**Hand-over: visit to the shoe group's central workshop**

The group sprays finish onto shoe soles in glazed cabinets, in all its own plants. Its own fitters mend whatever stops. They need a six-axis articulated robot arm that stands upright on the cabinet's deck and carries the spray gun. They will take 400 a year.

What it has to do:
- reach 892 mm, from the upright axis to the centre of the wrist, with 5 kg at the wrist flange, gun and bracket included
- turn at 270°/s on the three main axes, 450°/s on the next two and 720°/s on the last
- swing at least 300° about the upright axis, because shoes pass on both sides
- return to a taught point within 0.1 mm
- weigh no more than 45 kg with its gun, as it goes in through the cabinet's door on a small hoist

Where it works:
- Solvent vapour can be present at any time in normal running (Zone 1). The arm must not be able to ignite it, at work or idle.
- Overspray is wiped off with a solvent-wet cloth every shift.
- If the power fails, the arm must stay where it is. After a weekend without power it must still know its position.
- The electrician wants to reach every motor plug, and anything that runs down, with the arm still bolted to the deck.

What it has to fit:
- four M10 threads in the deck, on a 160 mm square
- a tool flange to ISO 9409-1-31.5-4-M5
- a gun fed by four 6 mm hoses, which come up through the deck
- 200 V servo amplifiers in a separate cabinet outside the booth
- compressed air is on site

On our side: we are a machine builder with our own mills and lathes, and we assemble by hand. The longest work does not fit the mill and has to go on the router.

**Design reasoning**

**Vapour decides the body**

The Zone 1 booth comes first, because it shapes everything else. I can put each motor in a flameproof enclosure, or make the whole arm one closed room and keep it under clean air. Six flameproof enclosures mean six heavy walls, four of them carried at the elbow or beyond, on an arm that may weigh 45 kg in all. So the arm is pressurised, and every motor, brake and encoder goes inside with its cables.

This asks for one air path through every link. A 4 mm tube takes air to the far end, behind the last encoder in the wrist, and the air flows back through the joints to an exhaust at the base. At 70 l/min for 3 minutes, 210 l pass through about 10 l of room before power is allowed. A flow switch proves the flush, and two pressure switches cut the power if pressure is lost. The encoder batteries stay live, so a potted 100 ohm resistor limits them to about 65 mA.

The four gun hoses stay outside. Together they are 14.8 mm across and the harness is 18.4 mm, while the passage through the first axis is 26 mm. A paint leak inside the pressurised room would also be the worst kind.

**Loads**

The shoulder stands 60 mm ahead of the upright axis J1 and 330 mm up. The upper arm is 415 mm, and the forearm is 416 mm along with a 35 mm offset; at 415 mm the reach would fall half a millimetre short. Stretched out level, the flange is 415 + √(496² + 35²) = 912 mm from J2, so 5 kg alone asks 5 × 9.81 × 0.912 = 45 N m. With the arm's own weight I estimate 128 N m at J2 and 49 at J3.

Strain wave reducers suit the 0.1 mm target, which at 912 mm is only 0.4 arc minutes. An ordinary planetary gear has more backlash than that. With 0.7 for losses, the continuous torques are:
- J1: 1.4 N m × 80 × 0.7 = 78 N m
- J2: 2 × 100 × 0.7 = 140, held to 137 by the reducer
- J3: 1.1 × 80 × 0.7 = 61.6, taken as 61
- J4: 0.5 × 50 × 0.7 = 17.5, held to 16
- J5: 0.26 × 80 × 0.7 = 14.6, taken as 14
- J6: 0.26 × 50 × 0.7 = 9

A gun stands well out from the flange, so I centre the 5 kg 150 mm beyond it: 49 N × 0.23 m = 11 N m, which J4 and J5 can both hold. J2 has 9 N m left, or 2 with the load that far out, so it accelerates on its 333 N m peak and must ramp gently. J2's peak and the arm's weight tilt J1's output bearing with an estimated 390 N m; it allows 580.

**Shoulder and elbow: a drive on one side, cables on the other**

A one-sided joint with a hollow reducer would pass the harness through its middle. At J2's torque, though, the hollow unit is 147 mm across, and the shoulder cheek is only 132. A cup-type gear set is 110 mm. It has no hole for cables, so I hold the arm between two cheeks. Motor, gear and crossed roller bearing form a cartridge that goes in from the right. On the left a hollow trunnion runs in a floating bearing, and the harness passes through its 72 mm bush. The elbow repeats this one size smaller.

The cartridge's output must be tied to the cheek after it is in. An 8 mm S355 torque plate does this. Six M6 on a 36 mm circle clamp it to the hub over a diamond-coated shim with friction 0.5: 6 × 14.4 kN × 0.5 × 18 mm = 780 N m. Three M6 hold its foot. The outer two resist twisting with 2 × 14.4 kN × 0.5 × 32.9 mm = 470 N m, against the 333 peak. Dowels back up both joints. Their holes are reamed through plate, hub and casting together, so these three stay a marked set.

J1 and J4 have no cheeks and do use hollow units. A thin tube in each keeps the harness off the spinning shaft. A V-ring closes each 4 mm gap beside the shoulder and elbow hubs.

**The wrist has no room for a motor in line**

J5's reducer is 25 mm long and its motor 61 mm. In line they would end 116 mm from the centre plane, 42 mm outside the cover. So the motor lies across the forearm, 111 mm behind J5, and drives a toothed belt, 20 to 32 teeth. The belt runs ahead of the 50:1 reducer, which divides its stretch. J6's motor fits in line inside the wrist.

**Making 400 a year**

The links are hollow, with bores on several axes. Welding them would mean long seams to keep airtight and straight, and 400 sets do not justify permanent moulds with this many cores. They are sand cast in A356-T6, with 2 mm of stock on the faces that fit or seal. Walls are 5 mm in the upper arm's neck and the elbow, 8 in the base. Stiffness matters more than strength here: a 90 × 100 mm box with 5 mm walls, about the size of the upper arm's neck, sees about 6 N/mm² at J2's peak.

The upper arm goes on the router. Two lugs inside its fork bolt it to a fixture, so that J2's and J3's bores are finished together from each side and come out parallel. The forearm's neck and the motor housings are turned from 6061, shafts from 42CrMo4 with ground journals. Covers are cast too, and seal on die-cut FKM sheet. Reducers, stators, brakes, encoders and bearings are bought.

**Putting it together, and getting back in**

The J1 drive is screwed into the base, then the turret onto its output, through a hole in the turret's deck that a cap closes. Upper arm and elbow housing are each lowered, with their support bearing, between the cheeks of the link before. The trunnion follows from the left, the bench-built cartridge from the right, then the torque plate. The J4 drive, forearm neck, wrist fork and wrist come next, then the harness and the covers.

J1's plugs and the batteries lie behind the rear plate, which comes out on coiled slack in the harness. J2, J3 and J6 are unplugged through the trunnions, J4 and J5 behind covers.

**Check against the brief**

The model below still lacks the screw caps, the stops for J2 and J3 and the lip seal for J6's motor. All must be in it before I release it.

- Reach: met, by half a millimetre: 60 + 415 + √(416² + 35²) = 892.5 mm.
- 5 kg: at full stretch J2 must hold 128 N m with the load centred on the flange, and 128 + 49 × 0.15 = 135 with it 150 mm further out, against 137. J3 comes to 49 + 7 = 56 against 61. On estimated masses both are too close to call, and a drive that falls short must grow a size. To be tested, with fast cycles too.
- Speeds: the motors must turn at 3,600 to 6,000 rpm. To be tested, and the ratings of the bought drives confirmed on order, the flat wrist reducers' above all.
- Swing: the axis turns 340°, and a buffered pin is there to stop it at 171°. Whether the gun's hoses follow over the whole swing is to be tested.
- Return within 0.1 mm: to be tested.
- Mass: met, 38.3 kg with the gun, by estimate.
- Ignition: to be tested and certified.
- Wiping down: missed at the sunk screws. The painted arm is closed and its gaps are sealed, but these screws will collect overspray. They need solvent-proof caps that fill their recesses and clip to the heads, as most recesses are open at the side. The covers round off there, so the recesses differ, and the caps' shapes and how firmly they hold have still to be worked out. A spiral wrap would collect overspray between its turns, so from the upper arm's fork to near the gun the hoses run in two lengths of smooth antistatic sleeve, each earthed by a tail to the gun's earth wire. Below the fork they run bare and close together, and the cloth must get between them. How well the arm wipes clean and how freely the hoses still bend is to be tested. Ketones and esters swell the FKM seals, so the group must still say which solvent it wipes with; if it is one of these, the seals need another rubber.
- Power failure: met for an arm at rest. Every axis has a spring-applied brake; J2's holds 2.6 × 100 / 0.7 = 370 N m against 135, J3's 150 against 56, J4's and J5's over 30 against 11. J5's holds through the belt. How far a moving arm runs on is to be tested.
- Position after a weekend: four AA cells keep the turn counters. To be tested.
- Access in place: met for the batteries and the plugs of J1, J2 and J5. Those of J3 and J6 are reached past the leads, through bushes of 53 and 24 mm, and J4's lie about 100 mm inside the elbow, beyond J3's motor. All three are to be tested.
- Deck, flange, hose size and 200 V supply: met, with four 11 mm holes on a 160 mm square, four M5 on a 31.5 mm circle, 6 mm ports on the gun and 200 V windings.

The weak spots are my own trade-offs, and they stay open. Only J1 has a hard stop, and its pin and buffer are renewed after a crash; whether the 10 mm pin holds the stretched arm at full speed must still be worked out. The other axes rely on the controller. If that fails, J2 or J3 can swing the arm past its range, into the glass or a fitter. Both need buffered hard stops too, to be sized for full speed and peak torque, and soft enough for J1's output bearing, which must still be checked for such a blow; this may cost ten degrees of travel or more. J6's motor has sealed bearings but no further shaft seal against its reducer's grease. Grease on its brake could let the tool turn, so its end plate must get a lip seal like J2's. There are no lifting eyes, so the arm hangs from a sling through the upper arm's fork; this lift through the cabinet's door has yet to be tried. A damaged torque plate, or a J2 or J3 cartridge with its hub, cannot be swapped without reaming new dowel holes. The group must be asked whether its fitters can do this; if not, the holes must be reamed in a jig, so that spares fit.

design.py (build123d, millimetres) builds the pieces and their assembly, and ends with product, the parts list, where each made piece names the folder of its shop programs. Its other words: bodies: what moves as one, the first standing still; joins: how the copies of a body hold; joints: a tree, each at 0 in the pose drawn; couples: gears, screws, belts and cables; cables: drawn only; order: each copy with the way it comes from, and how far; show: about six seconds of the product at work; stands: false if it is held, hung or bolted down; mounted: what a wall, door or bench holds; part_of: the larger machine; yearly: how many are made in a year; spec: the ratings, loads, sizes and flows of such a product; drives: what moves each axis; tools: tool points with their payload; unit: two parts of one bought reducer or screw; tolerances: datums, sizes and fits that matter, by piece. Part 1 of 5:

FILE: design.py
"""Six-axis spray robot, long arm: 892 mm reach, 5 kg at the wrist, all drives inside a purged aluminium arm."""

import functools
import math
from collections import defaultdict
from typing import NamedTuple

from build123d import *


# ------------------------------------------------------------------ axes and pose
SHOULDER_Z = 330  # mounting face to J2
SHOULDER_Y = 60  # J1 to J2
UPPER_ARM = 415  # J2 to J3
ELBOW_Z = 35  # J3 to the J4 line
FOREARM = 416  # J3 to the wrist centre, along J4
FLANGE_Y = 80  # wrist centre to the tool flange
POSE = {"J1": -13.5, "J2": 17, "J3": -19, "J4": -47, "J5": -34, "J6": 0}  # from the upright arm with its forearm square to it
LIMITS = {"J1": (-170, 170), "J2": (-85, 145), "J3": (-62, 205), "J4": (-190, 190), "J5": (-120, 120), "J6": (-360, 360)}

# ------------------------------------------------------------------ castings in general
# All are A356-T6; the foundry's heat treatment and sealing are no step of the process
STOCK = 2  # machining stock on cast faces and in cored bores
PRINT = 20  # how far a core stands out of its casting
DRAFT, BOW = 0.02, 0.06  # slope of faces along the pull, and at the edge of a bowed face
GASKET_SHEET, GASKET = 1, 0.8  # as cut and as squeezed
COVER_WALL = 4
COVER_SEAT = 5  # seam to the seat of a cover's screws
RIM = 6  # width of a cover's sealing face
ROUND = 3  # of a casting's edges and corners
LEAD_IN = 0.5  # chamfer at the mouth of a bored seat
EDGE = 0.3  # chamfer on turned edges, and the break that the mill gives the rim of a faced casting
GLUE = 0.05  # play of a bonded seat
SLIP = 0.03  # play of a pilot, doubled on large ones and trunnions
CLOSE = 0.01  # play of the pilots that centre a strain wave gear's parts on each other
NIP, FLOAT = 0.1, 0.5  # a clamped bearing ring stands so far out of its seat, and a floating one's seat is so much too deep
TIGHT = 0.04  # interference of a press fit
SEAL_GRIP, SEAL_LIP = 0.3, 0.7  # a rubber seal is so much larger than its bore, and its lip so much smaller than its shaft
PITCH = {3: 0.5, 4: 0.7, 5: 0.8, 6: 1, 10: 1.5, 13.16: 1.337}
CLEAR = {3: 3.4, 4: 4.5, 5: 5.5, 6: 6.6, 10: 11}
G14, G14_LENGTH = 13.16, 7  # G1/4 port, ISO 228
ZERO_MARK = (3, 1.5)  # diameter and depth of the two holes that line up across each joint at its zero

# ------------------------------------------------------------------ base
FOOT, FOOT_H, FOOT_R, FOOT_BOLTS = 190, 17, 15, 160  # four M10 on a square
FOOT_WASHER = (10.5, 20, 2)  # ISO 7089
BASE_H, BASE_D, BASE_WALL, BASE_FLOOR = 172, 172, 8, 12
BOX_Y, BOX_W, BOX_WAIST = -143, 150, (-64, 120)  # the rear box: its face, its width there, and where it meets the column
BOX_WINDOW = (116, 18, 152)  # width, from, to
J1_SEAT = 161  # height of the J1 reducer's flange
J1_RING = 12  # thickness of the ring that carries it
CHUCKING_RING = (8, 5.5)  # wall and height of the ring by which the raw base is held; the reducer's seat takes it away
STOP_R = 83  # circle of the J1 stop
STOP_PIN, STOP_BUFFER = (10, 30), (18, 9)  # diameter and length of the hardened pin and of the buffer on it
STOP_LUG = (8, 14, 174.5)  # width at the tip and the root, and underside of the turret's lug, which meets the buffer at 171 degrees
RELIEF_Y, RELIEF_FLANGE = -118, (28, 2.5)
REAR_PLATE = (144, 3, 171, 6)  # width, from, to, thickness; it is the battery cover too, and comes out on the harness's slack
BASE_TIE = (28, 210)  # how far from J1, and at which angle, the harness is tied to the floor
TIE_MOUNT, TIE_MOUNT_SCREWS = (30, 4, 10), 20  # the saddle of that tie: length, thickness of its feet, height; between its screws
SERVICE_COIL = (-90, 128, -45, 7)  # the slack before that tie: y where it turns aside, its circle, first angle and corners
J1_LEADS_Z, J1_LEADS_LOOP = 50, [(10, -80), (60, -30), (60, 35), (28, 35)]  # the like slack of J1's two leads, one to each side
REAR_SCREWS = [(x, z) for x in (-65, 0, 65) for z in (10, 87, 163) if (x, z) != (0, 87)]
CONNECTOR_Z, CONNECTOR_CUTOUT, CONNECTOR_HOLES = 38, (65, 35), (83, 32)  # heavy-duty housing, size 10B
HOOD, HOOD_SEAT, INSERT_DEPTH, CONDUIT = (73, 43, 70), 27, 16, 26  # hood: width, height, length
SWITCH_PORTS = [(-36, 106), (-7, 106)]
AIR_PORTS = [(-38, 78), (24, 90)]  # purge air in, exhaust
SIGNAL_PORT = (-12, 78)
FLOW_SWITCH, EXHAUST_STUD = (19, 20, 8), 14  # across flats, length and bore of the switch on the exhaust valve's inner end
BASE_EARTHS = [((40, 77), -90), ((27, 68), 180)]  # the earth screws inside the rear plate, and the way that each one's lug points
BATTERY_Z, BATTERY_SCREWS, CELL = 132, 40, (14.3, 50.3)  # four AA cells
BOARD, BOARD_Z, BOARD_HOLES, STANDOFF = (110, 56, 1.6), 88, (101, 47), 30
PLUG_ROW, FLOW_PLUG, BATTERY_PLUG, GUARD_PLUG, BACKUP_PLUG = 19, 12, 34, -22, 26  # the board's plugs: their rows from its middle, and their x

# ------------------------------------------------------------------ turret and shoulder
RING_D, RING_Z, RING_TOP, RING_SLOPE = 200, 174, 192, 3
SKIRT = 6  # wall of the ring
TURRET_FLOOR = 193  # upper side of the floor that is screwed to J1
RING_SCREW = (0, -93.5, 192.5)  # plugs a spare thread
DECK_Z = 264
SADDLE_ROWS = [(190, 90, -90, 90, 89), (226, 78, -80, 74, 62), (DECK_Z, 60, -52, 43, 22)]  # z, half width, rear, front, corner
DECK_CAP, DECK_LEDGE = (85, 7), (82, 3)  # the cap that closes the way to J1's screws, and the bore and height of the ledge under it
J1_SCREWS = 15  # angle of the first of these screws
CHEEK_IN, CHEEK_WALL, SEAM, SIDE = 50, 8, 86, 105  # x of the inner face, of the covers' seam and of their outer face; the same on the fork
CHEEK_R, CHEEK_EDGE, CHEEK_FOOT = 66, 15, 196
SHOULDER_SCREWS = [(13.5, 370.5), (91.5, 383), (116, 304.5), (43, 206), (-44, 206), (-22, 292)]
J2_FOOT = ((-14, 264), (50, 249))  # the outer screws of the torque plate's foot
RIB_W, RIB_STEP, SHIM_SEAT = 16, 3, 21  # the rib under such a foot: width, how far its ends lie below the seam, width of the shim's seat
TURRET_EARTH = (-6, 260)  # in the left cheek, in line with the deck
J2_MARK = 138  # angle of J2's zero marks, from the front upward

# ------------------------------------------------------------------ upper arm
HUB_X, HUB_R, HUB_HEEL = 46, 62, (-48, 14, 18)
HUB_LEFT_WALL, HUB_RING = 13, 14
ARM_WALL = 5
NECK_ROWS = [(12, 44, 44, -65, 44, 8, 10), (55, 44.5, 44.5, -67, 38, 13, 12), (110, 46, 45, -73, 31, 19, 13), (165, 51, 47, -78, 27, 15, 13),
             (215, 58, 50, -73, 26, 11, 13)]  # z, half width at the rear and the front, rear, front, their corners
NECK_PLUGS, NECK_PLUG_X = [(-62, 13), (-75.5, 181)], 26  # screws that plug the threads for accessories
PRONG_R, FORK_EDGE = 55, 13
FORK_SIDE, FORK_MIDDLE = ((-53, 212), (26, 238)), ((-52, 209), (9, 157))  # centres of the lower rear and front corners
FORK_CORNER, FORK_BOW, FORK_BLEND = 22, 2, 10
SLOT_ROWS = [(-84, 57, 280, 52), (-44, 51, 296, 42), (-6, 50.6, 298, 39), (32, 51, 291, 42), (70, 57, 263, 52)]  # y, half width, root, corner
FORK_SCREWS = [(-49, 423), (32, 453), (46, 325), (39, 226), (-30, 202), (-63, 246)]
J3_FOOT = ((-34, 352), (26, 352))  # the outer screws of the torque plate's foot
FIXTURE_LUGS, FIXTURE_LUG = [(-55, 226), (22, 252)], (8, 16, 10)  # inside the fork, to bolt it down for machining: hole, width, thickness

# ------------------------------------------------------------------ elbow and forearm
ELBOW_SEAM, ELBOW_TAIL, ELBOW_NOSE = -55, -90, 141
ELBOW_ROWS = [(ELBOW_SEAM - STOCK, 45, -55, 85, 9, 22), (0, 45, -55, 88, 9, 26), (50, 45, -43, 87, 18, 34), (100, 45.5, -18, 83, 39, 42),
              (ELBOW_NOSE + STOCK, 46, -11, 81, 45, 45)]  # y, half width, underside, top, their corners
ELBOW_EDGE = 13
ELBOW_SCREWS = [(s * x, z) for s in (-1, 1) for x, z in ((38, -48), (39, 28))]
ELBOW_SCALLOP = 12  # width of the recesses for these screws
J4_SEAT = 130  # y of the J4 reducer's flange
NECK_D, NECK_END, SPIGOT = 84, -196, (66, 21, 54)  # the neck ends so far from the wrist centre; its spigot: diameter, length, bore
SPIGOT_SCREWS = (-186, (-102, -78, 78, 102))  # y, and angles about J4
SPIGOT_PIN = (4, 12, 75)  # the dowel that clocks the wrist fork on the neck: diameter, length, circle
SPIGOT_RING, SPIGOT_STEP = (63, 1.5), (63.6, 1.6)  # its O-ring, and the step that squeezes this by a fifth
WRIST_R, FORE_H, FORE_REAR, FORE_CORNER = 38, 80, -180, 20
WRIST_GAP, WRIST_ROOT = 34, -64  # half width and root of the gap between the prongs
BELT_SEAM, BELT_SIDE, CABLE_SEAM, CABLE_SIDE = -54, -74, 41, 50.5  # x of the covers on the thick and on the thin prong
NOSE_SCREWS = [(24.7, -24.7), (24.7, 24.7)]
PRONG_SCREWS = [*NOSE_SCREWS, (-36, -33.5), (-36, 33.5)]
ROOM_SCREWS = [(y, s * 34.5) for y in (-93, -150) for s in (-1, 1)]
FORE_SCREWS = PRONG_SCREWS + ROOM_SCREWS
FORE_ROOM = (-163, -70, 34)  # rear, front and half height of the side windows
BELT = (3, 100, 6)  # HTD 3M: pitch, teeth, width
BELT_LAND = 0.381  # its land lies so far inside the pitch line
PULLEYS, PULLEY_W, PULLEY_X = (20, 32), 8.5, -64.75  # teeth on the motor and on the reducer, width, middle
J5_PLATE = (6, 26, -157)  # thickness, half height, rear end
J5_PLATE_SCREWS = [(y, s * z) for y, z in ((-50, 19), (-150, 14)) for s in (-1, 1)]
J5_RING, J5_GROOVE = (62, 1.5), (64.4, 2, -42)  # the O-ring round the J5 reducer; its groove: diameter, width, middle
WRIST_CLIP, WRIST_CLIP_AT = (8.6, 1.2, 10, 12), (8, -147, -18)  # holds J6's leads: bore, wall, width, reach from its screw; its seat
WRIST_X, WRIST_HUB, WRIST_TAIL, WRIST_COLLAR = 32, 35.5, -14, (67, 39, 49)  # collar: diameter, from, to
WRIST_FLATS = 65  # across the two flats with which the collar passes between the prongs
WRIST_COUNTERBORE, WRIST_THROAT = 6, 36.2  # for the M3 heads on J5's output, and the support bearing's shoulder, which their cutter passes

# ------------------------------------------------------------------ tool flange, ISO 9409-1-31.5-4-M5, gun and hoses
FLANGE_D, FLANGE_T, FLANGE_RECESS, FLANGE_PCD, FLANGE_PIN = 40, 8, 20, 31.5, 5
FLANGE_SCREWS = (75, 105, 165, 195, 255, 285)  # angles of the screws that hold it
ADAPTER = (66, 9, 57, 41, 64)  # disc and its thickness, tube outside and inside, length
BRACKET, BRACKET_BOW = (36, 5, 62, 50, 78), 75  # width, thickness, straight, inner radius, tab; the bow's angle
BRACKET_TAIL = 48
BRACKET_PIN, BRACKET_PINS, GUN_EARTH = (4, 12), (90, 180), (-40, 0)  # its dowels and their angles, and its earth screw
BRACKET_PCD, GUN_AT, GUN_SCREWS, GUN_CAP = 49, 50, 40, 26  # the gun's place along the tab
GUN_BODY, GUN_NOSE = (52, 48, 36), 34  # a bought gun
GUN_PORTS, GUN_PORT_L = [(-29, v) for v in (-19.5, -6.5, 6.5, 19.5)], 90  # atomising air, fan air, trigger air, fluid
GUN_ELBOW, GUN_KNOB = (44, 24), (14, 83)  # the elbow that feeds its piston: reach, height; the fluid valve's knob: diameter, height
CLAMP, HOSE_BUSH = (26, 0.8, 10, 21), (14, 28, 16)  # band: bore, wall, width, reach from its screw; rubber bush: bore, flanges, length
HOSE_D, HOSE_CIRCLE = 6, 8.8  # the four hoses lie 14.8 across, so that the bush grips them
HOSE_SLEEVE_D = 15.5
HOSE_TIE, BRACKET_TIE = (3.6, 1.1), (52, -38, 80)  # width and thickness of their ties, and where they pass the one round the bracket
SHOULDER_CLAMP, FORK_CLAMP, FORE_CLAMP = (36, 280), (-6, 277), (0, -110)  # their screws


# ------------------------------------------------------------------ drives, all
class Bearing(NamedTuple):
    d: float
    od: float
    b: float


class Motor(NamedTuple):
    """An AC servo built from a frameless stator and rotor, a brake and an encoder. z = 0 is its flange's face."""
    od: float  # stator
    stack: float
    coil: float  # end windings
    gap_d: float
    rotor_bore: float
    first: float  # flange face to the stack
    can: float  # housing outside
    tail: float  # shaft under brake and encoder
    brake: tuple  # diameter, length
    encoder: float
    nose: tuple = None  # diameter, shoulder, tip
    front: Bearing = None
    rear: Bearing = None
    plate: float = None  # the front plate's diameter
    seal: Bearing = None  # between the reducer's grease and the front bearing
    side_plugs: bool = False  # its sockets open sideways, not toward the tail

    @property
    def wall(self):
        return self.rear.b + 1

    @property
    def length(self):
        return self.first + self.stack + self.coil + 1.5 + self.wall

    @property
    def front_z(self):
        return -END_PLATE[0] - (self.seal.b + 0.5 if self.seal else 1) - self.front.b

    @property
    def brake_z(self):
        return -self.length - self.brake[1]

    @property
    def end(self):
        return self.length + self.brake[1] + ENCODER_L

    @property
    def lead_r(self):
        return round((self.od + self.gap_d) / 4 - 0.6, 1)

    @property
    def rotor_z(self):
        return 1 - self.first, -1 - self.first - self.stack

    @property
    def socket_r(self):
        return max(self.lead_r + 4, self.brake[0] / 2 + 2.5)


class HollowUnit(NamedTuple):
    """A closed strain wave reducer with a hollow input shaft. z = 0 is the seat of its flange."""
    od: float
    flange: float
    pcd: float
    screw: int
    body: float
    depth: float
    out_z: float
    length: float
    bore: float
    shaft: float
    out_d: float
    out_pcd: float
    input_d: float
    sleeve: float  # the cable sleeve in its bore
    collar: tuple  # the flange that holds this sleeve: diameter, bolt circle, screws
    input_screws: tuple = None  # circle, thread and depth in the input's end
    n: int = 12

    @property
    def input_z(self):
        return self.out_z + 1 - self.length


class CupSet(NamedTuple):
    """A strain wave component set with the parts that carry it. z = 0 is the circular spline's face on the motor's side."""
    od: float
    w: float
    pcd: float
    screw: int
    length: float
    pd: float
    boss: float
    boss_bore: float
    boss_pcd: float
    hub: tuple  # the wave generator's hub: diameter, height above the spline
    key: tuple  # width, length, depth in the shaft
    bearing: Bearing  # crossed roller
    seal: Bearing
    out: tuple  # the torque plate's screws and pins in the hub: circle and size; its pilot, its thickness, the dowels in its foot
    support: Bearing  # on the other side of the joint
    trunnion: tuple  # bore, pilot, flange, bolt circle
    v_ring: float
    n: int = 12

    @property
    def case_d(self):
        return self.od + 2 * CASE_SKIRT

    @property
    def left_v_ring(self):
        return self.support.od + 6

    @property
    def boss_t(self):
        return round(0.084 * self.pd, 1)

    @property
    def boss_z(self):
        return self.length - self.hub[1]

    @property
    def bearing_z(self):
        return self.boss_z + HUB_FLANGE

    @property
    def case_z(self):
        return self.bearing_z + self.bearing.b

    @property
    def plate_z(self):
        return self.case_z + self.seal.b + 2


class FlatUnit(NamedTuple):
    """A flat strain wave reducer with its output bearing. z = 0 is its face on the input side."""
    od: float = 62
    pcd: float = 56
    screw: int = 3
    n: int = 8
    ring: float = 18
    length: float = 25
    out_d: float = 42
    out_pcd: float = 30
    out_n: int = 12
    pilot: float = 12
    boss: float = 49
    inside: float = 14.3  # the output's inner face
    hub: float = 14  # of the wave generator
    set_screw: float = 10


MOTOR_FLANGE, ENCODER_L, ENCODER_FOOT, LEAD_HOLE, DUCT_W = 5, 8, 1.5, 4.5, 10
POWER_PLUG, SMALL_PLUG = (7, 10, 7), (5, 8, 5)  # cavities for latching six-pole plugs of 3 and 2 mm pitch: across, along, deep
ENCODER_SOCKET = -120  # its angle from the power socket
HUB_FLANGE, RING_RIM, CUP_WASHER, FRICTION_SHIM, TRUNNION_FLANGE = 4, 3, 3, 0.2, 5
CASE_SKIRT, GREASE_PLUG = 1.5, (5, 8)  # wall of a gear case round its circular spline; the screw in the grease hole
SLEEVE_WALL, COLLAR = 1, (2, 16, 3)  # a cable sleeve's wall; its collar: flange, bonded length, wall
BUSH_WALL = 1  # of the bushes that line the trunnions
B686, B688, B6800, B6801, B6901, B6902 = Bearing(6, 13, 5), Bearing(8, 16, 5), Bearing(10, 19, 5), Bearing(12, 21, 5), Bearing(12, 24, 6), Bearing(15, 28, 7)
B6805, B6807 = Bearing(25, 37, 7), Bearing(35, 47, 7)
BALL_BEARINGS = {B686: 686, B688: 688, B6800: 6800, B6801: 6801, B6805: 6805, B6807: 6807, B6901: 6901, B6902: 6902}
# J1's output bearing allows 580 N m; the arm's weight and J2's peak torque tilt it with 390.
J1_UNIT = HollowUnit(147, 11, 132, 5, 115, 32.5, 25, 65.5, 36, 44, 97, 72, 54, sleeve=28, collar=(60, 53, 4), input_screws=(45, 4, 4.5))
J4_UNIT = HollowUnit(84, 7, 74, 3, 64, 28.5, 20, 56.5, 19, 24, 54, 40, 32, sleeve=18, collar=(47, 40, 12))
J1_SEAL, J4_SEAL, NECK_FLOOR = Bearing(115, 130, 7), Bearing(64, 76, 6), 6
J2_SET = CupSet(110, 14, 100, 5, 44, 81.28, 52, 26, 40, (31.4, 6.2), (5, 16, 3), Bearing(50, 80, 13), Bearing(58, 72, 7), (36, 6, 24, 8, 8),
                Bearing(80, 100, 10), (74, 85, 108, 98), v_ring=123)
J3_SET = CupSet(85, 10, 75, 4, 37, 63.5, 40, 20, 30, (25.1, 5.2), (4, 10, 2.5), Bearing(40, 65, 10), Bearing(47, 60, 6), (28, 5, 16, 6, 6),
                Bearing(60, 78, 10), (55, 64, 86, 76), v_ring=102)
WRIST_UNIT = FlatUnit()
J5_SUPPORT, J5_SEAL, J5_SEAL_SEAT = Bearing(30, 37, 4), Bearing(32, 42, 4), 3
J5_TRUNNION, J5_WALL, J5_FLANGE = (26, 43, 57, 50), 4, 3
J1_MOTOR = Motor(85, 13, 5.5, 63, 51, 43.5, 121, 34, (76, 18), 60, rear=B6807)
J2_MOTOR = Motor(85, 18, 5.5, 63, 51, 10, 90, 10, (56, 23), 42, (14, 0.3, 20), B6902, B6801, 88, Bearing(15, 21, 3))
J3_MOTOR = Motor(60, 25, 4.5, 43, 33, 9, 66, 8, (56, 14), 30, (11, 0.3, 15), B6901, B6800, 66, Bearing(12, 18, 3))
J4_MOTOR = Motor(60, 10, 4.5, 43, 33, 39, 68, 24, (56, 14), 42, rear=B6805)
WRIST_MOTOR = Motor(40, 20, 3.5, 25.5, 17, 8, 45, 6, (39, 14), 25, (6, 1, 15), B688, B688, 46, side_plugs=True)
SHAFT_FLAT = (0.5, 7)  # under a set screw or a brake's hub: its depth, and where it starts on the wrist motor's shaft
GENERATOR_WASHER = (18, 2)
END_PLATE = (0.5, 3)  # below the motor's flange face: its front, its back
END_PLATE_LAND = 1.2  # its rim stands flush with the flange, so that the reducer clamps it
BEARING_FIT, DOWEL_FIT = 0.008, 0.02  # k5 on a journal; a dowel's hole is reamed so much under
SLOT_PLAY = (1, 0.02)  # of a dowel that only clocks a piece, along and across its slot
PULL_THREADS = {5: (3, 6), 6: (4, 6), 8: (5, 8)}  # DIN 7979 D: the thread and its depth, by which a dowel of that size is drawn out of a blind hole
MOTOR_SCREWS = (60, 180, 300)  # angles of the screws of brake and encoder
HUB_PINS, HUB_SCREWS = (22.5, 202.5), (67.5, 112.5, 157.5, 247.5, 292.5, 337.5)  # angles of what holds an output hub to its torque plate
HARNESS_PLATE, HARNESS_SCREWS = 2, (240, 300)  # its thickness, and the angles of the two trunnion screws that hold it
J2_TIE, J3_TIE = (-14, -74, 47), (-6, -78, 90)  # where the harness is tied, from the joint's axis, and its heading there
BUNDLE, TIE, TIE_BRIDGE = 18.4, (4.8, 1.3), 10  # the harness's diameter; the tie's width and thickness; the web between its slots
EARTH_LUG = (4.3, 8, 1.6, 14, 4.2)  # hole, width and thickness of the palm, reach and diameter of the tube

# ------------------------------------------------------------------ frames
FLIP = Rot(180, 0, 0)
UPRIGHT = Location()
ACROSS = Location(Plane.YZ)  # its z is the link's x
ALONG = Location(Plane((0, 0, 0), x_dir=(-1, 0, 0), z_dir=(0, 1, 0)))  # its z is the link's y
BEHIND = Location(Plane.XZ)  # its z is the link's -y
BELOW, ABOVE = (Align.CENTER, Align.CENTER, Align.MAX), (Align.CENTER, Align.CENTER, Align.MIN)

# The drives in the links that house them; the wrist's links have their origin at the wrist centre.
J1_AT = Pos(0, 0, J1_SEAT) * Rot(0, 0, -30)
J2_AT = ACROSS * Pos(0, 0, SEAM - J2_SET.plate_z) * Rot(0, 0, 180)
J3_AT = ACROSS * Pos(0, 0, SEAM - J3_SET.plate_z) * Rot(0, 0, 30)
J4_AT = ALONG * Pos(0, ELBOW_Z, J4_SEAT) * Rot(0, 0, 120)
J5_AT = ACROSS * Pos(0, 0, BELT_SEAM - 1)
J6_AT = ALONG * Pos(0, 0, FLANGE_Y - FLANGE_T - WRIST_UNIT.length) * Rot(0, 0, 180)
J2_AXIS, J3_AXIS = ACROSS * Pos(SHOULDER_Y, SHOULDER_Z), ACROSS * Pos(0, UPPER_ARM)  # in the turret and in the upper arm
PULLEY_R = [n * BELT[0] / (2 * math.pi) for n in PULLEYS]
_spare = (BELT[0] * BELT[1] - math.pi * sum(PULLEY_R)) / 4
BELT_CENTRES = _spare + math.sqrt(_spare**2 - (PULLEY_R[1] - PULLEY_R[0]) ** 2 / 2)
J5_MOTOR_AT = ACROSS * Pos(-BELT_CENTRES, 0, BELT_SEAM) * FLIP * Rot(0, 0, 180)


# ------------------------------------------------------------------ shared features
class Holes(NamedTuple):
    """Like holes. Each place lies on the face, with its z out of the metal.
    kind: drill, tap (blind), tap through, ream, seat (flat floor), fit (bored to H7), sink (countersink), groove (inside a bore),
    face (stock cut away above the place) or collar (stock cut away round a spigot that stands on the place)."""
    kind: str
    d: float
    depth: float
    places: list


class Facing(NamedTuple):
    """A rectangle of stock that is milled away down to its place."""
    place: Location
    size: tuple
    depth: float = 2 * STOCK


class Notch(Facing):
    """A Facing that opens a counterbore toward its +x."""


class ShimSeat(NamedTuple):
    """A shallow slot with round ends, milled along a rib. Its place lies on the face, with its x along the rib."""
    place: Location
    size: tuple
    depth: float


class PinSlot(NamedTuple):
    """Takes a dowel of diameter d. Its place lies on the face, with its x in line with the pilot or the dowel that locates the piece."""
    place: Location
    d: float
    depth: float

    @property
    def size(self):
        return self.d + sum(SLOT_PLAY), self.d + SLOT_PLAY[1]


def spots(frame, z, points, flip=False):
    return [frame * Pos(u, v, z) * (FLIP if flip else UPRIGHT) for u, v in points]


def middle(frame, z, flip=False):
    return spots(frame, z, [(0, 0)], flip)


def polar(d, angles):
    return [(d / 2 * math.cos(math.radians(a)), d / 2 * math.sin(math.radians(a))) for a in angles]


def circle(d, n, start=0):
    return polar(d, [start + 360 * k / n for k in range(n)])


def corners(w, h, v=0):
    return [(a * w / 2, v + b * h / 2) for a in (-1, 1) for b in (-1, 1)]


def raised(places, by):
    return [p * Pos(0, 0, by) for p in places]


def outward(frame, angle, r, z):
    """A place on a round face about the frame's z, looking away from it."""
    return frame * Rot(0, 0, angle) * Pos(r, 0, z) * Rot(0, 90, 0)


def zero_marks(*places):
    return [Holes("drill", *ZERO_MARK, places)]


def pilot_r(bore):
    return (bore - SLIP * (2 if bore > 80 else 1)) / 2


def tap_drill(d):
    return round(d - PITCH[d], 1)


def cut_holes(holes):
    """Cuts a table of holes and faced places from the part that is being built."""
    for h in holes:
        if isinstance(h, Facing):
            with Locations(h.place):
                Box(*h.size, h.depth, align=ABOVE, mode=Mode.SUBTRACT)
            continue
        if isinstance(h, (PinSlot, ShimSeat)):
            length, width = h.size
            add(prism(h.place, band([(side * (length - width) / 2, 0, width / 2) for side in (-1, 1)]), -h.depth, 0.5), mode=Mode.SUBTRACT)
            continue
        r = h.d / 2
        profile = {"tap": lambda: [(r, 0.5), (r, -h.depth), (tap_drill(h.d) / 2, -h.depth), (tap_drill(h.d) / 2, -h.depth - 3 * PITCH[h.d])],
                   "fit": lambda: [(r + LEAD_IN, 0.5), (r + LEAD_IN, 0), (r, -LEAD_IN), (r, -h.depth)],
                   "sink": lambda: [(r, 0.5), (r, 0), (r - h.depth, -h.depth)],
                   "face": lambda: [(r, h.depth), (r, 0)],
                   "groove": lambda: [(r, 0), (r, -h.depth)],
                   "collar": lambda: [(r + 8, h.depth), (r + 8, 0)]}.get(h.kind, lambda: [(r, 0.5), (r, -h.depth)])()
        core = r if h.kind == "collar" else 0
        with Locations(*h.places):
            add(spun([(core, profile[0][1]), *profile, (core, profile[-1][1])]), mode=Mode.SUBTRACT)


def spun(profile):
    """The solid that a closed (r, z) profile sweeps about z."""
    return Solid.revolve(Face(Wire.make_polygon([(r, 0, z) for r, z in profile])), 360, Axis.Z)


def eased(profile, by=EDGE):
    """The profile with a chamfer on each outside corner."""
    points = [Vector(*p) for p in profile]
    sense = sum(a.cross(b).Z for a, b in zip(points, points[1:] + points[:1]))
    out = []
    for before, p, after in zip(points[-1:] + points, points, points[1:] + points[:1]):
        u, v = before - p, after - p
        if p.X > 0 and v.cross(u).Z * sense > 0 and abs(u.dot(v)) < 1e-6 and min(u.length, v.length) > 2.2 * by:
            out += [p + u.normalized() * by, p + v.normalized() * by]
        else:
            out.append(p)
    return [(round(p.X, 3), round(p.Y, 3)) for p in out]


def turned(profile, holes=()):
    """A piece of revolution with its holes."""
    with BuildPart() as piece:
        with BuildSketch(Plane.XZ):
            with BuildLine():
                Polyline(*profile, close=True)
            make_face()
        revolve(axis=Axis.Z)
        cut_holes(holes)
    return piece.part


def ring(bore, outside, low, high):
    return [(bore / 2, low), (outside / 2, low), (outside / 2, high), (bore / 2, high)]


def band(discs, inset=0):
    """The outline that a band takes round discs (u, v, radius), listed anticlockwise; toward a disc without radius it is bowed out."""
    discs = [(Vector(u, v), r and r - inset) for u, v, r in discs]
    pairs = list(zip(discs, discs[1:] + discs[:1]))
    normals = [(b - a).normalized().rotate(Axis.Z, -math.degrees(math.acos((r - s) / (b - a).length))) for (a, r), (b, s) in pairs]
    edges = []
    for ((a, r), (b, s)), before, after in zip(pairs, normals[-1:] + normals, normals):
        turn = math.degrees(math.atan2(before.cross(after).Z, before.dot(after))) % 360
        if not r:
            edges.append(Edge.make_tangent_arc(edges[-1] @ 1, edges[-1] % 1, b + after * s))
            continue
        edges.append(Edge.make_three_point_arc(a + before * r, a + before.rotate(Axis.Z, turn / 2) * r, a + after * r))
        if s:
            edges.append(Edge.make_line(a + after * r, b + after * s))
    return Wire(edges)


def oblong(w0, w1, v0, v1, r0, r1, inset=0, bowed=True):
    """A rounded section, w0 to each side at v0 and w1 at v1. Its ends are bowed, which gives them their draft."""
    w0, w1, v0, v1, r0, r1 = w0 - inset, w1 - inset, v0 + inset, v1 - inset, max(r0 - inset, 3), max(r1 - inset, 3)
    top, bottom = [(0, v1 + BOW * (w1 - r1), 0)] * bowed, [(0, v0 - BOW * (w0 - r0), 0)] * bowed
    return band([(w0 - r0, v0 + r0, r0), (w1 - r1, v1 - r1, r1), *top, (r1 - w1, v1 - r1, r1), (r0 - w0, v0 + r0, r0), *bottom])


def lofted(frame, sections, ruled=False):
    """A solid through (z, outline) sections of a frame."""
    return Solid.make_loft([outline.moved(frame * Pos(0, 0, z)) for z, outline in sections], ruled)


def prism(frame, outline, z0, z1):
    return Solid.extrude(Face(outline), (0, 0, z1 - z0)).moved(frame * Pos(0, 0, z0))


def rod(frame, d, z0, z1, at=(0, 0)):
    return Solid.make_cylinder(d / 2, abs(z1 - z0)).moved(frame * Pos(*at, min(z0, z1)))


def boss(frame, d, z0, z1, at=(0, 0)):
    """A cast boss, d across at z1 and wider toward z0."""
    ends = (d / 2 + DRAFT * abs(z1 - z0), d / 2)
    return Solid.make_cone(*(ends if z1 > z0 else ends[::-1]), abs(z1 - z0)).moved(frame * Pos(*at, min(z0, z1)))


def crown(start, top, edge):
    """(level, inset) along a cover's side, which rounds off toward its top."""
    turns = [math.radians(a) for a in (0, 21, 42, 63, 84)]
    rises = [math.sin(t) / math.sin(turns[-1]) for t in turns]
    return [(start + (top - start) * s, edge * (1 - math.cos(t)) + 2 * DRAFT * abs(top - start) * s) for t, s in zip(turns, rises)]


def cast(skin, cores, holes):
    """A casting as machined: its skin, less its cores, less its table of holes."""
    with BuildPart() as piece:
        add(skin)
        for core in cores:
            add(core, mode=Mode.SUBTRACT)
        cut_holes(holes)
    return piece.part


def plate(outline, thickness, holes=()):
    """A flat piece cut from sheet."""
    with BuildPart() as piece:
        extrude(outline, thickness)
        cut_holes(holes)
    return piece.part


# ================================================================== base
def base_box(z, inset=0):
    """Plan of the rear box at a height."""
    lean, (waist_y, waist) = inset + DRAFT * z, BOX_WAIST
    rear = BOX_Y - STOCK + DRAFT * (z - BASE_H)
    right = [(BOX_W / 2 - lean - 2, rear + 2, 2), (BOX_W / 2 - lean - 10, BOX_Y + 16, 10), (waist / 2 - lean - 10, waist_y, 10)]
    return band(right + [(-x, y, r) for x, y, r in right[::-1]])


@functools.cache
def base_skin():
    with BuildPart() as skin:
        add(lofted(UPRIGHT, [(z, oblong(FOOT / 2, FOOT / 2, -FOOT / 2, FOOT / 2, FOOT_R, FOOT_R, inset, False))
                             for z, inset in ((-STOCK, 0), (FOOT_H - 1, 0.5), (FOOT_H, 1.5))], True))
        add(spun([(0, 0), (BASE_D / 2 + 4, 0), (BASE_D / 2 + 3.5, FOOT_H), (BASE_D / 2, FOOT_H + 4), (BASE_D / 2 - DRAFT * BASE_H, BASE_H - 2),
                  (BASE_D / 2 - DRAFT * BASE_H - 2, BASE_H), (0, BASE_H)]))
        add(lofted(UPRIGHT, [(z, base_box(z, inset)) for z, inset in ((-STOCK, 0), (BASE_H - 4, 0), (BASE_H - 1.2, 1), (BASE_H, 3.5))], True))
        add(boss(UPRIGHT, J1_UNIT.od - 1, BASE_H - 1, BASE_H + CHUCKING_RING[1]))
    return skin.part


@functools.cache
def base_core():
    seat, roof, inner = J1_SEAT - MOTOR_FLANGE, BASE_H - BASE_WALL, BASE_D / 2 - BASE_WALL
    low, throat, recess = seat - J1_RING, J1_MOTOR.can / 2 - STOCK, J1_UNIT.od / 2 - CHUCKING_RING[0]
    width, sill, lintel = BOX_WINDOW
    with BuildPart() as core:
        add(lofted(BEHIND, [(-y, oblong(w, w - 3, BASE_FLOOR + 0.5, roof - 0.5, 8, 8, bowed=False))
                            for y, w in ((BOX_Y + 13, BOX_W / 2 - 9), (BOX_WAIST[0] - 2, BOX_WAIST[1] / 2 - 7))], True))
        add(rod(UPRIGHT, J1_UNIT.od + 14, low - 1, BASE_H), mode=Mode.SUBTRACT)  # wall round the reducer
        add(rod(UPRIGHT, 2.5 * STOP_PIN[0], low - 1, BASE_H, (0, -STOP_R)), mode=Mode.SUBTRACT)  # boss of the stop pin
        add(spun([(0, BASE_FLOOR), (inner - 4, BASE_FLOOR), (inner, BASE_FLOOR + 4), (inner - 3, low - 3), (inner - 6, low), (throat, low), (throat, seat + STOCK),
                  (recess, seat + STOCK), (recess, BASE_H + 2 * PRINT), (0, BASE_H + 2 * PRINT)]))
        add(prism(BEHIND, oblong(BOX_WAIST[1] / 2 - 12, BOX_WAIST[1] / 2 - 12, BASE_FLOOR + 1, low - 4, 8, 8, bowed=False), 40, -BOX_WAIST[0] + 6))
        add([rod(UPRIGHT, 14, BASE_FLOOR + 1.5, low - 3.5, (side * 40, BOX_WAIST[0] - 1)) for side in (-1, 1)])  # blunts the corners between box and column
        add(prism(BEHIND, oblong(width / 2, width / 2, sill, lintel, 6, 6, bowed=False), -BOX_Y - 16, -BOX_Y + PRINT))  # window
    return core.part


def tie_mount_seat():
    """On the base's floor; its x runs along the harness."""
    r, angle = BASE_TIE
    return Rot(0, 0, angle) * Pos(r, 0, BASE_FLOOR)


def base_holes():
    seat, top = J1_SEAT - MOTOR_FLANGE, BASE_H + CHUCKING_RING[1]
    return [Facing(FLIP * Pos(0, -(BOX_Y + FOOT / 2) / 2), (FOOT + 10, FOOT / 2 - BOX_Y + 16)),
            Facing(BEHIND * Pos(0, BASE_H / 2, -BOX_Y), (BOX_W + 10, BASE_H + 10), 3 * STOCK),
            Holes("drill", CLEAR[10], FOOT_H, spots(UPRIGHT, 0, corners(FOOT_BOLTS, FOOT_BOLTS), True)),
            Holes("tap through", 4, BASE_FLOOR + 1, spots(tie_mount_seat(), -BASE_FLOOR, circle(TIE_MOUNT_SCREWS, 2), True)),
            Holes("seat", J1_UNIT.od + 1, top - seat, middle(UPRIGHT, top)),
            Holes("fit", J1_MOTOR.can, J1_RING + 1, middle(UPRIGHT, seat)),
            Holes("tap through", J1_UNIT.screw, J1_RING + 3, spots(J1_AT, -MOTOR_FLANGE, circle(J1_UNIT.pcd, J1_UNIT.n))),
            Holes("ream", STOP_PIN[0] - DOWEL_FIT, STOP_PIN[1] - STOP_BUFFER[1] + 0.5, spots(UPRIGHT, BASE_H, [(0, -STOP_R)])),
            Holes("tap through", G14, BASE_WALL + 1, spots(UPRIGHT, BASE_H, [(0, RELIEF_Y)])),
            Holes("tap", 4, 8.5, spots(BEHIND, -BOX_Y, REAR_SCREWS))]


def base_marks():
    z = BASE_H - BASE_WALL
    return zero_marks(outward(UPRIGHT, 90, BASE_D / 2 - DRAFT * z, z))


def make_base():
    return cast(base_skin(), [base_core()], base_holes() + base_marks())


def make_stop_buffer():
    d, height = STOP_BUFFER
    return turned(eased(ring(STOP_PIN[0] - SEAL_GRIP, d, 0, height), LEAD_IN))


def rear_outline(openings):
    width, low, high, _ = REAR_PLATE
    with BuildSketch() as outline:
        with Locations((0, (low + high) / 2)):
            RectangleRounded(width, high - low, 5)
        with Locations(*REAR_SCREWS):
            Circle(CLEAR[4] / 2, mode=Mode.SUBTRACT)
        for w, h, v in openings:
            with Locations((0, v)):
                RectangleRounded(w, h, 3, mode=Mode.SUBTRACT)
    return outline.sketch


def rear_plate_outline():
    return rear_outline([(*CONNECTOR_CUTOUT, CONNECTOR_Z)])


def rear_plate_holes():
    t = REAR_PLATE[3]
    return [Holes("tap through", G14, t, spots(UPRIGHT, t, [*SWITCH_PORTS, *AIR_PORTS, SIGNAL_PORT])),
            Holes("tap through", 4, t, spots(UPRIGHT, t, corners(*CONNECTOR_HOLES, CONNECTOR_Z) + [at for at, _ in BASE_EARTHS])),
            Holes("tap through", 3, t, spots(UPRIGHT, t, corners(*BOARD_HOLES, BOARD_Z) + [(s * BATTERY_SCREWS, BATTERY_Z) for s in (-1, 1)]))]


def make_rear_plate():
    return plate(rear_plate_outline(), REAR_PLATE[3], rear_plate_holes())


def rear_gasket_outline():
    width, sill, lintel = BOX_WINDOW
    return rear_outline([(width, lintel - sill, (sill + lintel) / 2)])


def make_gasket(outline):
    return plate(outline, GASKET_SHEET)


def toward_edge(outline, at):
    """The distance from a point to an outline, and the angle at which this lies."""
    v = outline.closest_points(Vertex(*at, 0))[0] - Vector(*at)
    return v.length, math.degrees(math.atan2(v.Y, v.X))


def gasket_outline(outside, inside, screws, thread, clear=0):
    """The seal runs inside its screws, clear of a diameter about its origin; a hole that would leave a web under 3 is opened toward the edge."""
    with BuildSketch() as window:
        add(Face(inside))
        with Locations(*screws):
            Circle(thread + 2, mode=Mode.SUBTRACT)
        if clear:
            Circle(clear / 2)
    with BuildSketch() as outline:
        add(Face(outside))
        add(window.sketch, mode=Mode.SUBTRACT)
        for at in screws:
            distance, angle = toward_edge(outside, at)
            with Locations(Pos(*at) * Rot(0, 0, angle)):
                Circle(CLEAR[thread] / 2, mode=Mode.SUBTRACT)
                if distance < CLEAR[thread] / 2 + 3.1:
                    Rectangle(10, CLEAR[thread], align=(Align.MIN, Align.CENTER), mode=Mode.SUBTRACT)
    return outline.sketch


# ================================================================== turret
def cheek(x, inset=0):
    """Side outline of a cheek and its cover at x: toward the outside its foot follows the turret's ring."""
    t = (abs(x) - CHEEK_IN) / (SIDE - CHEEK_IN)
    return band([(-39 + 28 * t**3, 204, 22), (40 - 28 * t**2, 204, 22), (SHOULDER_Y, SHOULDER_Z, CHEEK_R), (-15, 274, 24)], inset)


def over(z, slope=0):
    """All that lies above a level, which rises toward both sides."""
    return prism(BEHIND, Wire.make_polygon([(0, z), (200, z + 200 * slope), (200, 500), (-200, 500), (-200, z + 200 * slope)]), -200, 200)


def along_foot(foot, *shares):
    (u0, v0), (u1, v1) = foot
    return [(u0 + (u1 - u0) * share, v0 + (v1 - v0) * share) for share in shares]


def foot_row(foot):
    """The three screws of a torque plate's foot."""
    return along_foot(foot, 0, 0.5, 1)


def foot_pins(foot):
    """The two dowels between them."""
    return along_foot(foot, 0.25, 0.75)


def foot_seat(foot):
    """The rib's top lies below the seam by the friction shim."""
    run = Vector(*foot[1]) - Vector(*foot[0])
    place = ACROSS * Pos(*foot_row(foot)[1], SEAM) * Rot(0, 0, math.degrees(math.atan2(run.Y, run.X)))
    return ShimSeat(place, (run.length + SHIM_SEAT, SHIM_SEAT), FRICTION_SHIM)


def side_room(room, side, screws, foot, depth):
    """Leaves the bosses of a cover's screws standing in a side pocket, and on the right the torque plate's rib, which runs from wall to wall."""
    solids = [rod(ACROSS, 11, side * (SEAM - depth), side * (SEAM + 2 * PRINT), at) for at in screws]
    if side > 0:
        solids.append(prism(ACROSS, band([(*at, RIB_W / 2) for at in foot]), CHEEK_IN, SEAM + 2 * PRINT))
        solids.append(prism(ACROSS, band([(*at, RIB_W / 2) for at in along_foot(foot, -1, 2)]), CHEEK_IN, SEAM - RIB_STEP))
    return room.cut(*solids)


def saddle(inset=0):
    rows = [(z, oblong(w, w, rear, front, r, r, inset)) for z, w, rear, front, r in SADDLE_ROWS]
    return lofted(UPRIGHT, rows)


def cheek_body(side):
    with BuildPart() as body:
        add(lofted(ACROSS, [(side * x, cheek(x, DRAFT * (x - SEAM))) for x in (CHEEK_IN, (CHEEK_IN + SEAM) / 2, SEAM + STOCK)]))
        fillet(body.faces().sort_by(Axis((0, 0, 0), (side, 0, 0)))[0].edges(), ROUND)
        add(over(RING_TOP - 4), mode=Mode.INTERSECT)
    return body.part


@functools.cache
def turret_skin():
    with BuildPart() as skin:
        add(saddle())
        fillet(skin.faces().sort_by(Axis.Z)[-1].edges(), 2 * ROUND)
        add(spun([(0, RING_Z), (RING_D / 2 - 1, RING_Z), (RING_D / 2, RING_Z + 1), (RING_D / 2, RING_TOP - 1), (RING_D / 2 - 1.5, RING_TOP),
                  (RING_D / 2 - 13, RING_TOP + RING_SLOPE), (0, RING_TOP + RING_SLOPE)]))
        fillet(skin.edges(Select.NEW), 1.5 * ROUND)
        add([cheek_body(-1), cheek_body(1)])
        add(rod(J2_AXIS, J2_SET.v_ring + 2, CHEEK_IN - STOCK, CHEEK_IN + 1))  # stock for the V-ring's track
        add(rod(J2_AXIS, J2_SET.left_v_ring, STOCK - CHEEK_IN, -CHEEK_IN - 1))  # stock for the left V-ring's seat
    return skin.part


@functools.cache
def turret_cores():
    """The room inside with its prints, and the hollow under the ring."""
    under = J1_SEAT + J1_UNIT.out_z - 0.6 - STOCK
    with BuildPart() as room:
        with Locations((0, 0, TURRET_FLOOR + STOCK)):
            Box(2 * CHEEK_IN, RING_D, DECK_Z - DECK_CAP[1] - DECK_LEDGE[1] - TURRET_FLOOR - STOCK, align=ABOVE)
        add(saddle(RIM), mode=Mode.INTERSECT)
        add(rod(UPRIGHT, DECK_LEDGE[0] - 2 * STOCK, DECK_Z - 12, DECK_Z + 1))
        add(prism(ACROSS, oblong(30, 30, CHEEK_FOOT + 7, DECK_Z - 14, 8, 8, bowed=False), -CHEEK_IN - 20, -30))  # the harness's way to the left cheek
        for side in (-1, 1):
            stations = (CHEEK_IN + CHEEK_WALL + (STOCK if side < 0 else 0), SEAM + STOCK, SEAM + PRINT)
            pocket = lofted(ACROSS, [(side * x, cheek(min(x, SEAM), RIM)) for x in stations], True) & over(CHEEK_FOOT + RIM)
            add(side_room(pocket, side, SHOULDER_SCREWS, J2_FOOT, SEAM - CHEEK_IN))
        add(rod(J2_AXIS, J2_SET.case_d + 1 - 2 * STOCK, CHEEK_IN - STOCK, SEAM))
        add(rod(J2_AXIS, J2_SET.trunnion[1] - 2 * STOCK, STOCK - CHEEK_IN, -SEAM))
    skirt, pin, floor = RING_D / 2 - SKIRT, J1_UNIT.sleeve / 2 - STOCK, TURRET_FLOOR + STOCK
    rim, seal = J1_SEAL.od / 2, under - J1_SEAL.b
    hollow = spun([(0, floor), (pin, floor), (pin, under), (rim - STOCK - 1, under), (rim - STOCK, seal), (rim + 5, seal), (rim + 7, under), (skirt - 1, under),
                   (skirt, under - 1), (skirt, RING_Z - PRINT), (0, RING_Z - PRINT)])
    tip, root, foot = STOP_LUG
    lug = prism(UPRIGHT, band([(0, STOP_R, tip / 2), (0, RING_D / 2, root / 2)]), foot, TURRET_FLOOR)
    return [room.part, hollow - lug]


def cheek_holes(axis, s, screws, foot):
    """What the cheeks of the turret and the prongs of the fork have in common, about their joint's axis."""
    wall, (_, pilot, flange, pcd), (_, thread, *_) = CHEEK_IN + CHEEK_WALL, s.trunnion, s.out
    return [Holes("seat", s.case_d + 1, SEAM - CHEEK_IN + STOCK + 1, middle(axis, SEAM)),
            Holes("face", flange + 2, 2 * STOCK, middle(axis, -wall, True)),
            Holes("fit", pilot, CHEEK_WALL + 1, middle(axis, -wall, True)),
            Holes("tap through", 4, CHEEK_WALL, spots(axis, -wall, circle(pcd, 6), True)),
            Holes("tap", 4, 10.5, spots(ACROSS, SEAM, screws) + spots(ACROSS, -SEAM, screws, True)),
            foot_seat(foot), Holes("tap", thread, 14, spots(ACROSS, SEAM, foot_row(foot))),
            Holes("face", s.v_ring + 4, STOCK + 0.5, middle(axis, CHEEK_IN, True))]


def v_ring_seat(axis, s):
    """Backs the left V-ring; it is faced from behind, through the trunnion's bore."""
    return [Holes("face", s.left_v_ring + 2, STOCK + 0.5, middle(axis, -CHEEK_IN))]


def foot_pin_holes(s, foot):
    """Drilled and reamed through the torque plate, which is centred on the joint's bores and screwed on for this; both are marked as a pair."""
    return [Holes("ream", s.out[4] - DOWEL_FIT, 15, spots(ACROSS, SEAM, foot_pins(foot)))]


def turret_earth():
    """The seat of the turret's earth lug, whose tube points along its x."""
    return ACROSS * Pos(*TURRET_EARTH, -CHEEK_IN - CHEEK_WALL) * Rot(0, 0, -90) * FLIP

def turret_holes():
    output, bolts, (flange, *collar) = J1_SEAT + J1_UNIT.out_z, circle(J1_UNIT.out_pcd, J1_UNIT.n, J1_SCREWS), J1_UNIT.collar
    rim = output - 0.6 - J1_SEAL.b
    window = (CHEEK_FOOT - 0.5, SHOULDER_Z + CHEEK_R + 5)
    faces = [Facing(at, (196, window[1] - window[0])) for side in (-1, 1) for at in spots(ACROSS, side * SEAM, [(34, sum(window) / 2)], side < 0)]
    return [*faces, *cheek_holes(J2_AXIS, J2_SET, SHOULDER_SCREWS, J2_FOOT),
            Holes("face", J1_SEAL.od + 14, 2 * STOCK, middle(UPRIGHT, rim, True)),
            Holes("fit", J1_SEAL.od, J1_SEAL.b, middle(UPRIGHT, rim, True)),
            Holes("seat", J1_UNIT.out_d + SLIP, 0.6, middle(UPRIGHT, output - 0.6, True)),
            Holes("seat", J1_UNIT.shaft + 3, 2, middle(UPRIGHT, output, True)),
            Holes("fit", J1_UNIT.sleeve + GLUE, 10, middle(UPRIGHT, output + 2, True)),
            Holes("drill", CLEAR[J1_UNIT.screw], 11, spots(UPRIGHT, output, bolts, True)),
            Holes("tap through", 3, TURRET_FLOOR + STOCK - output, spots(UPRIGHT, output, circle(*collar), True)),
            Holes("face", 2 * EARTH_LUG[3] + 2, 2 * STOCK, [turret_earth()]), Holes("tap", 4, 6.5, [turret_earth()]),
            Holes("face", flange + 8, 2 * STOCK, middle(UPRIGHT, TURRET_FLOOR)), Holes("face", 9.5, 2 * STOCK, spots(UPRIGHT, TURRET_FLOOR, bolts)),
            Holes("face", 8.5, 2 * STOCK, [Pos(RING_SCREW)]), Holes("tap", 4, 6, [Pos(RING_SCREW)])]


def deck_holes():
    return [Holes("seat", DECK_LEDGE[0], DECK_CAP[1] + DECK_LEDGE[1] + 1, middle(UPRIGHT, DECK_Z)), Holes("seat", *DECK_CAP, middle(UPRIGHT, DECK_Z))]


def turret_marks():
    x = CHEEK_IN + CHEEK_WALL
    return zero_marks(outward(UPRIGHT, 90, RING_D / 2, RING_TOP - 6), outward(J2_AXIS, J2_MARK, CHEEK_R + DRAFT * (SEAM - x), -x))


def make_turret():
    holes = turret_holes() + v_ring_seat(J2_AXIS, J2_SET) + deck_holes() + foot_pin_holes(J2_SET, J2_FOOT) + turret_marks()
    return cast(turret_skin(), turret_cores(), holes)


# ------------------------------------------------------------------ side covers
def cover_blank(frame, outline, seam, top, edge, screws, thread, wall=COVER_WALL, pads=(), floor=None, recess=None, extra=0.5):
    """A dished cover with stock on its rim, and its core. outline(level, inset) gives its sections; pads are bosses under its top;
    its side is extra thicker than its top."""
    way = math.copysign(1, top - seam)
    start = seam + way * (GASKET - STOCK)
    outer = lofted(frame, [(z, outline(z, inset - 0.2)) for z, inset in crown(start, top, edge)])
    with BuildPart() as core:
        add(lofted(frame, [(z, outline(z, inset + wall + extra)) for z, inset in crown(start - way, top - way * wall, edge - wall / 2)]))
        add([boss(frame, (recess or 2 * thread + 0.5) + 5.5, top, start - 2 * way, at) for at in screws], mode=Mode.SUBTRACT)
        for at in pads:
            add(boss(frame, 12, top, top - way * 9, at), mode=Mode.SUBTRACT)
        add(prism(frame, outline(start, wall + extra + 1), start, start - way * PRINT))
        if floor:
            outer &= over(floor - 3, 2 * DRAFT)
            webs = [band([(u, v, 2 * thread), (u, floor, 2 * thread)]) for u, v in screws if v < floor + 3 * thread]  # from the lowest bosses down
            add([prism(frame, web, top, start - 2 * way) for web in webs], mode=Mode.SUBTRACT)
            add(over(floor + wall - 8, 4.5 * DRAFT), mode=Mode.INTERSECT)
    return outer, [core.part]


def cover_holes(frame, outline, seam, top, screws, thread, pads=(), recess=None):
    """The rim's face and the sunk screws; a recess that lies near the edge is opened toward it."""
    way, box, recess = math.copysign(1, top - seam), outline(seam).bounding_box(), recess or 2 * thread + 0.5
    rim, seat, out = seam + way * GASKET, seam + way * COVER_SEAT, way < 0
    edges = [toward_edge(outline(seam), at) for at in screws]
    notches = [Notch(frame * Pos(*at, seat) * Rot(0, 0, angle) * Pos(5) * (FLIP if out else UPRIGHT), (10, recess), abs(top - seat))
               for at, (distance, angle) in zip(screws, edges) if distance < recess]
    return [*notches, Facing(spots(frame, rim, [tuple(box.center())[:2]], not out)[0], (round(box.size.X) + 6, round(box.size.Y) + 6)),
            Holes("seat", recess, abs(top - seat), spots(frame, top, screws, out)),
            Holes("drill", CLEAR[thread], COVER_SEAT, spots(frame, seat, screws, out)),
            *[Holes("tap through", 4, 9, spots(frame, top, pads, out))] * bool(pads)]


def shoulder_cover_blank(side):
    return cover_blank(ACROSS, cheek, side * SEAM, side * SIDE, CHEEK_EDGE, SHOULDER_SCREWS, 4, pads=[SHOULDER_CLAMP] * (side > 0), floor=CHEEK_FOOT)


def shoulder_cover_holes(side):
    return cover_holes(ACROSS, cheek, side * SEAM, side * SIDE, SHOULDER_SCREWS, 4, [SHOULDER_CLAMP] * (side > 0))


def make_shoulder_cover(side):
    return cast(*shoulder_cover_blank(side), shoulder_cover_holes(side))


def shoulder_gasket_outline():
    def trimmed(inset):
        return (Face(cheek(SEAM, inset)) & Pos(0, CHEEK_FOOT + inset + 200) * Rectangle(400, 400)).face().outer_wire()
    return gasket_outline(trimmed(0.4), trimmed(RIM), SHOULDER_SCREWS, 4)


# ================================================================== upper arm
def prong(x, inset=0):
    """Side outline of the fork at its seams, and of its covers."""
    return band([*[(*at, FORK_CORNER) for at in FORK_SIDE], (0, UPPER_ARM, PRONG_R)], inset)


def fork_body(inset=0):
    """From both seams inward the fork's underside sweeps down to the neck."""
    reach, lift = SEAM + STOCK, 1.5 * inset
    waist = band([*[(y, z + lift, FORK_CORNER) for y, z in FORK_MIDDLE], (0, UPPER_ARM, PRONG_R)], inset - FORK_BOW)
    return lofted(ACROSS, [(-reach, prong(reach, inset)), (0, waist), (reach, prong(reach, inset))])


def fork_slot(grow=0):
    top = UPPER_ARM + PRONG_R + PRINT + grow
    return lofted(ALONG, [(y, oblong(w + grow, w + grow, root - grow, top, r + grow, 3, bowed=False)) for y, w, root, r in SLOT_ROWS])


def neck(inset=0):
    return lofted(UPRIGHT, [(z, oblong(*sizes, inset)) for z, *sizes in NECK_ROWS])


@functools.cache
def upper_arm_skin():
    reach = HUB_X + STOCK
    with BuildPart() as skin:
        add(fork_body())
        add(fork_slot(), mode=Mode.SUBTRACT)
        fillet(skin.edges(Select.NEW), ROUND)
        add(neck())
        fillet(skin.edges(Select.NEW), FORK_BLEND)
        add(lofted(ACROSS, [(x, band([(0, 0, HUB_R), HUB_HEEL], DRAFT * abs(x))) for x in (-reach, 0, reach)], True))
        add(rod(J3_AXIS, J3_SET.v_ring + 2, CHEEK_IN - STOCK, SEAM - 20))  # stock for the V-ring's track
        add(rod(J3_AXIS, J3_SET.left_v_ring, STOCK - CHEEK_IN, -CHEEK_IN - CHEEK_WALL))  # stock for the left V-ring's seat
    return skin.part


@functools.cache
def upper_arm_cores():
    """The room inside with its prints."""
    seat = J2_AT.position.X - MOTOR_FLANGE
    with BuildPart() as hub:
        add(neck(ARM_WALL))
        add(rod(ACROSS, 2 * HUB_R - 4, seat - HUB_RING, HUB_X), mode=Mode.SUBTRACT)  # ring that carries the J2 drive
        add(rod(ACROSS, 2 * HUB_R - 10, -HUB_X, HUB_LEFT_WALL - HUB_X), mode=Mode.SUBTRACT)  # seat of the support bearing
        add(rod(ACROSS, 2 * (HUB_R - ARM_WALL - 1), HUB_LEFT_WALL - HUB_X, seat - HUB_RING))
        add([rod(ACROSS, 15, -HUB_X - 9, HUB_X + 9, at) for at in NECK_PLUGS], mode=Mode.SUBTRACT)
        add(rod(ACROSS, J2_MOTOR.can + 0.5 - 2 * STOCK, -10, seat + 2 * STOCK))
        add(rod(ACROSS, J2_SET.case_d - 2 * STOCK, seat + STOCK, HUB_X + PRINT))
        add(rod(ACROSS, J2_SET.support.od - 6 - 2 * STOCK, -HUB_X - PRINT, -10))
    prints = [prism(ACROSS, prong(SEAM, RIM), side * (SEAM + STOCK), side * (SEAM + PRINT)) for side in (-1, 1)]
    fork = fork_body(RIM).fuse(*prints).cut(fork_slot(CHEEK_WALL))
    fork = fork.cut(rod(J3_AXIS, J3_SET.trunnion[2] + 1, -CHEEK_IN, -CHEEK_IN - CHEEK_WALL - STOCK))  # stock under the trunnion
    for side in (-1, 1):
        fork = side_room(fork, side, FORK_SCREWS, J3_FOOT, SEAM - CHEEK_IN - 4)
    _, width, t = FIXTURE_LUG
    with BuildPart() as room:
        add([hub.part, fork])
        add([prism(ACROSS, band([(y, z, width / 2), (y + math.copysign(width, y), z, width / 2)]), -t / 2, t / 2) for y, z in FIXTURE_LUGS], mode=Mode.SUBTRACT)
        add(rod(J3_AXIS, J3_SET.case_d + 1 - 2 * STOCK, CHEEK_IN - STOCK, SEAM))
        add(rod(J3_AXIS, J3_SET.trunnion[1] - 2 * STOCK, STOCK - CHEEK_IN, -SEAM))
    return [room.part]


def hub_holes(at, s, motor):
    """The seats of a cartridge and of its floating support bearing, in the link that houses them."""
    seat = at.position.X - MOTOR_FLANGE
    return [Holes("face", s.v_ring + 10, 2 * STOCK, middle(ACROSS, HUB_X) + middle(ACROSS, -HUB_X, True)),
            Holes("fit", s.case_d, HUB_X - seat, middle(ACROSS, HUB_X)),
            Holes("seat", motor.can + 0.5, HUB_RING + 0.5, middle(ACROSS, seat)),
            Holes("tap through", s.screw, HUB_RING, spots(at, -MOTOR_FLANGE, circle(s.pcd, s.n))),
            Holes("fit", s.support.od, s.support.b + FLOAT, middle(ACROSS, -HUB_X, True)),
            Holes("seat", s.support.od - 6, HUB_LEFT_WALL - s.support.b, middle(ACROSS, s.support.b + FLOAT - HUB_X, True))]


def upper_arm_holes():
    plugs = [at for side in (-1, 1) for at in spots(ACROSS, side * NECK_PLUG_X, NECK_PLUGS, side < 0)]
    faces = [Facing(at, (150, 300)) for side in (-1, 1) for at in spots(ACROSS, side * SEAM, [(-10, 330)], side < 0)]
    return [*faces, *hub_holes(J2_AT, J2_SET, J2_MOTOR), *cheek_holes(J3_AXIS, J3_SET, FORK_SCREWS, J3_FOOT),
            Holes("seat", 9, 30, raised(plugs, 30)), Holes("tap", 4, 9.5, plugs)]


def fixture_holes():
    hole, _, t = FIXTURE_LUG
    return [Holes("ream", hole, t, spots(ACROSS, t / 2, FIXTURE_LUGS))]


def upper_arm_marks():
    return zero_marks(*spots(ACROSS, -NECK_ROWS[1][1], polar(2 * CHEEK_R + 10, [J2_MARK]), True), outward(J3_AXIS, 90, PRONG_R + FORK_BOW / 2, -CHEEK_IN - CHEEK_WALL))


def make_upper_arm():
    holes = fixture_holes() + upper_arm_holes() + v_ring_seat(J3_AXIS, J3_SET) + foot_pin_holes(J3_SET, J3_FOOT) + upper_arm_marks()
    return cast(upper_arm_skin(), upper_arm_cores(), holes)


def fork_cover_blank(side):
    return cover_blank(ACROSS, prong, side * SEAM, side * SIDE, FORK_EDGE, FORK_SCREWS, 4, pads=[FORK_CLAMP] * (side > 0))


def fork_cover_holes(side):
    return cover_holes(ACROSS, prong, side * SEAM, side * SIDE, FORK_SCREWS, 4, [FORK_CLAMP] * (side > 0))


def make_fork_cover(side):
    return cast(*fork_cover_blank(side), fork_cover_holes(side))


def fork_gasket_outline():
    return gasket_outline(prong(SEAM, 0.4), prong(SEAM, RIM), FORK_SCREWS, 4)
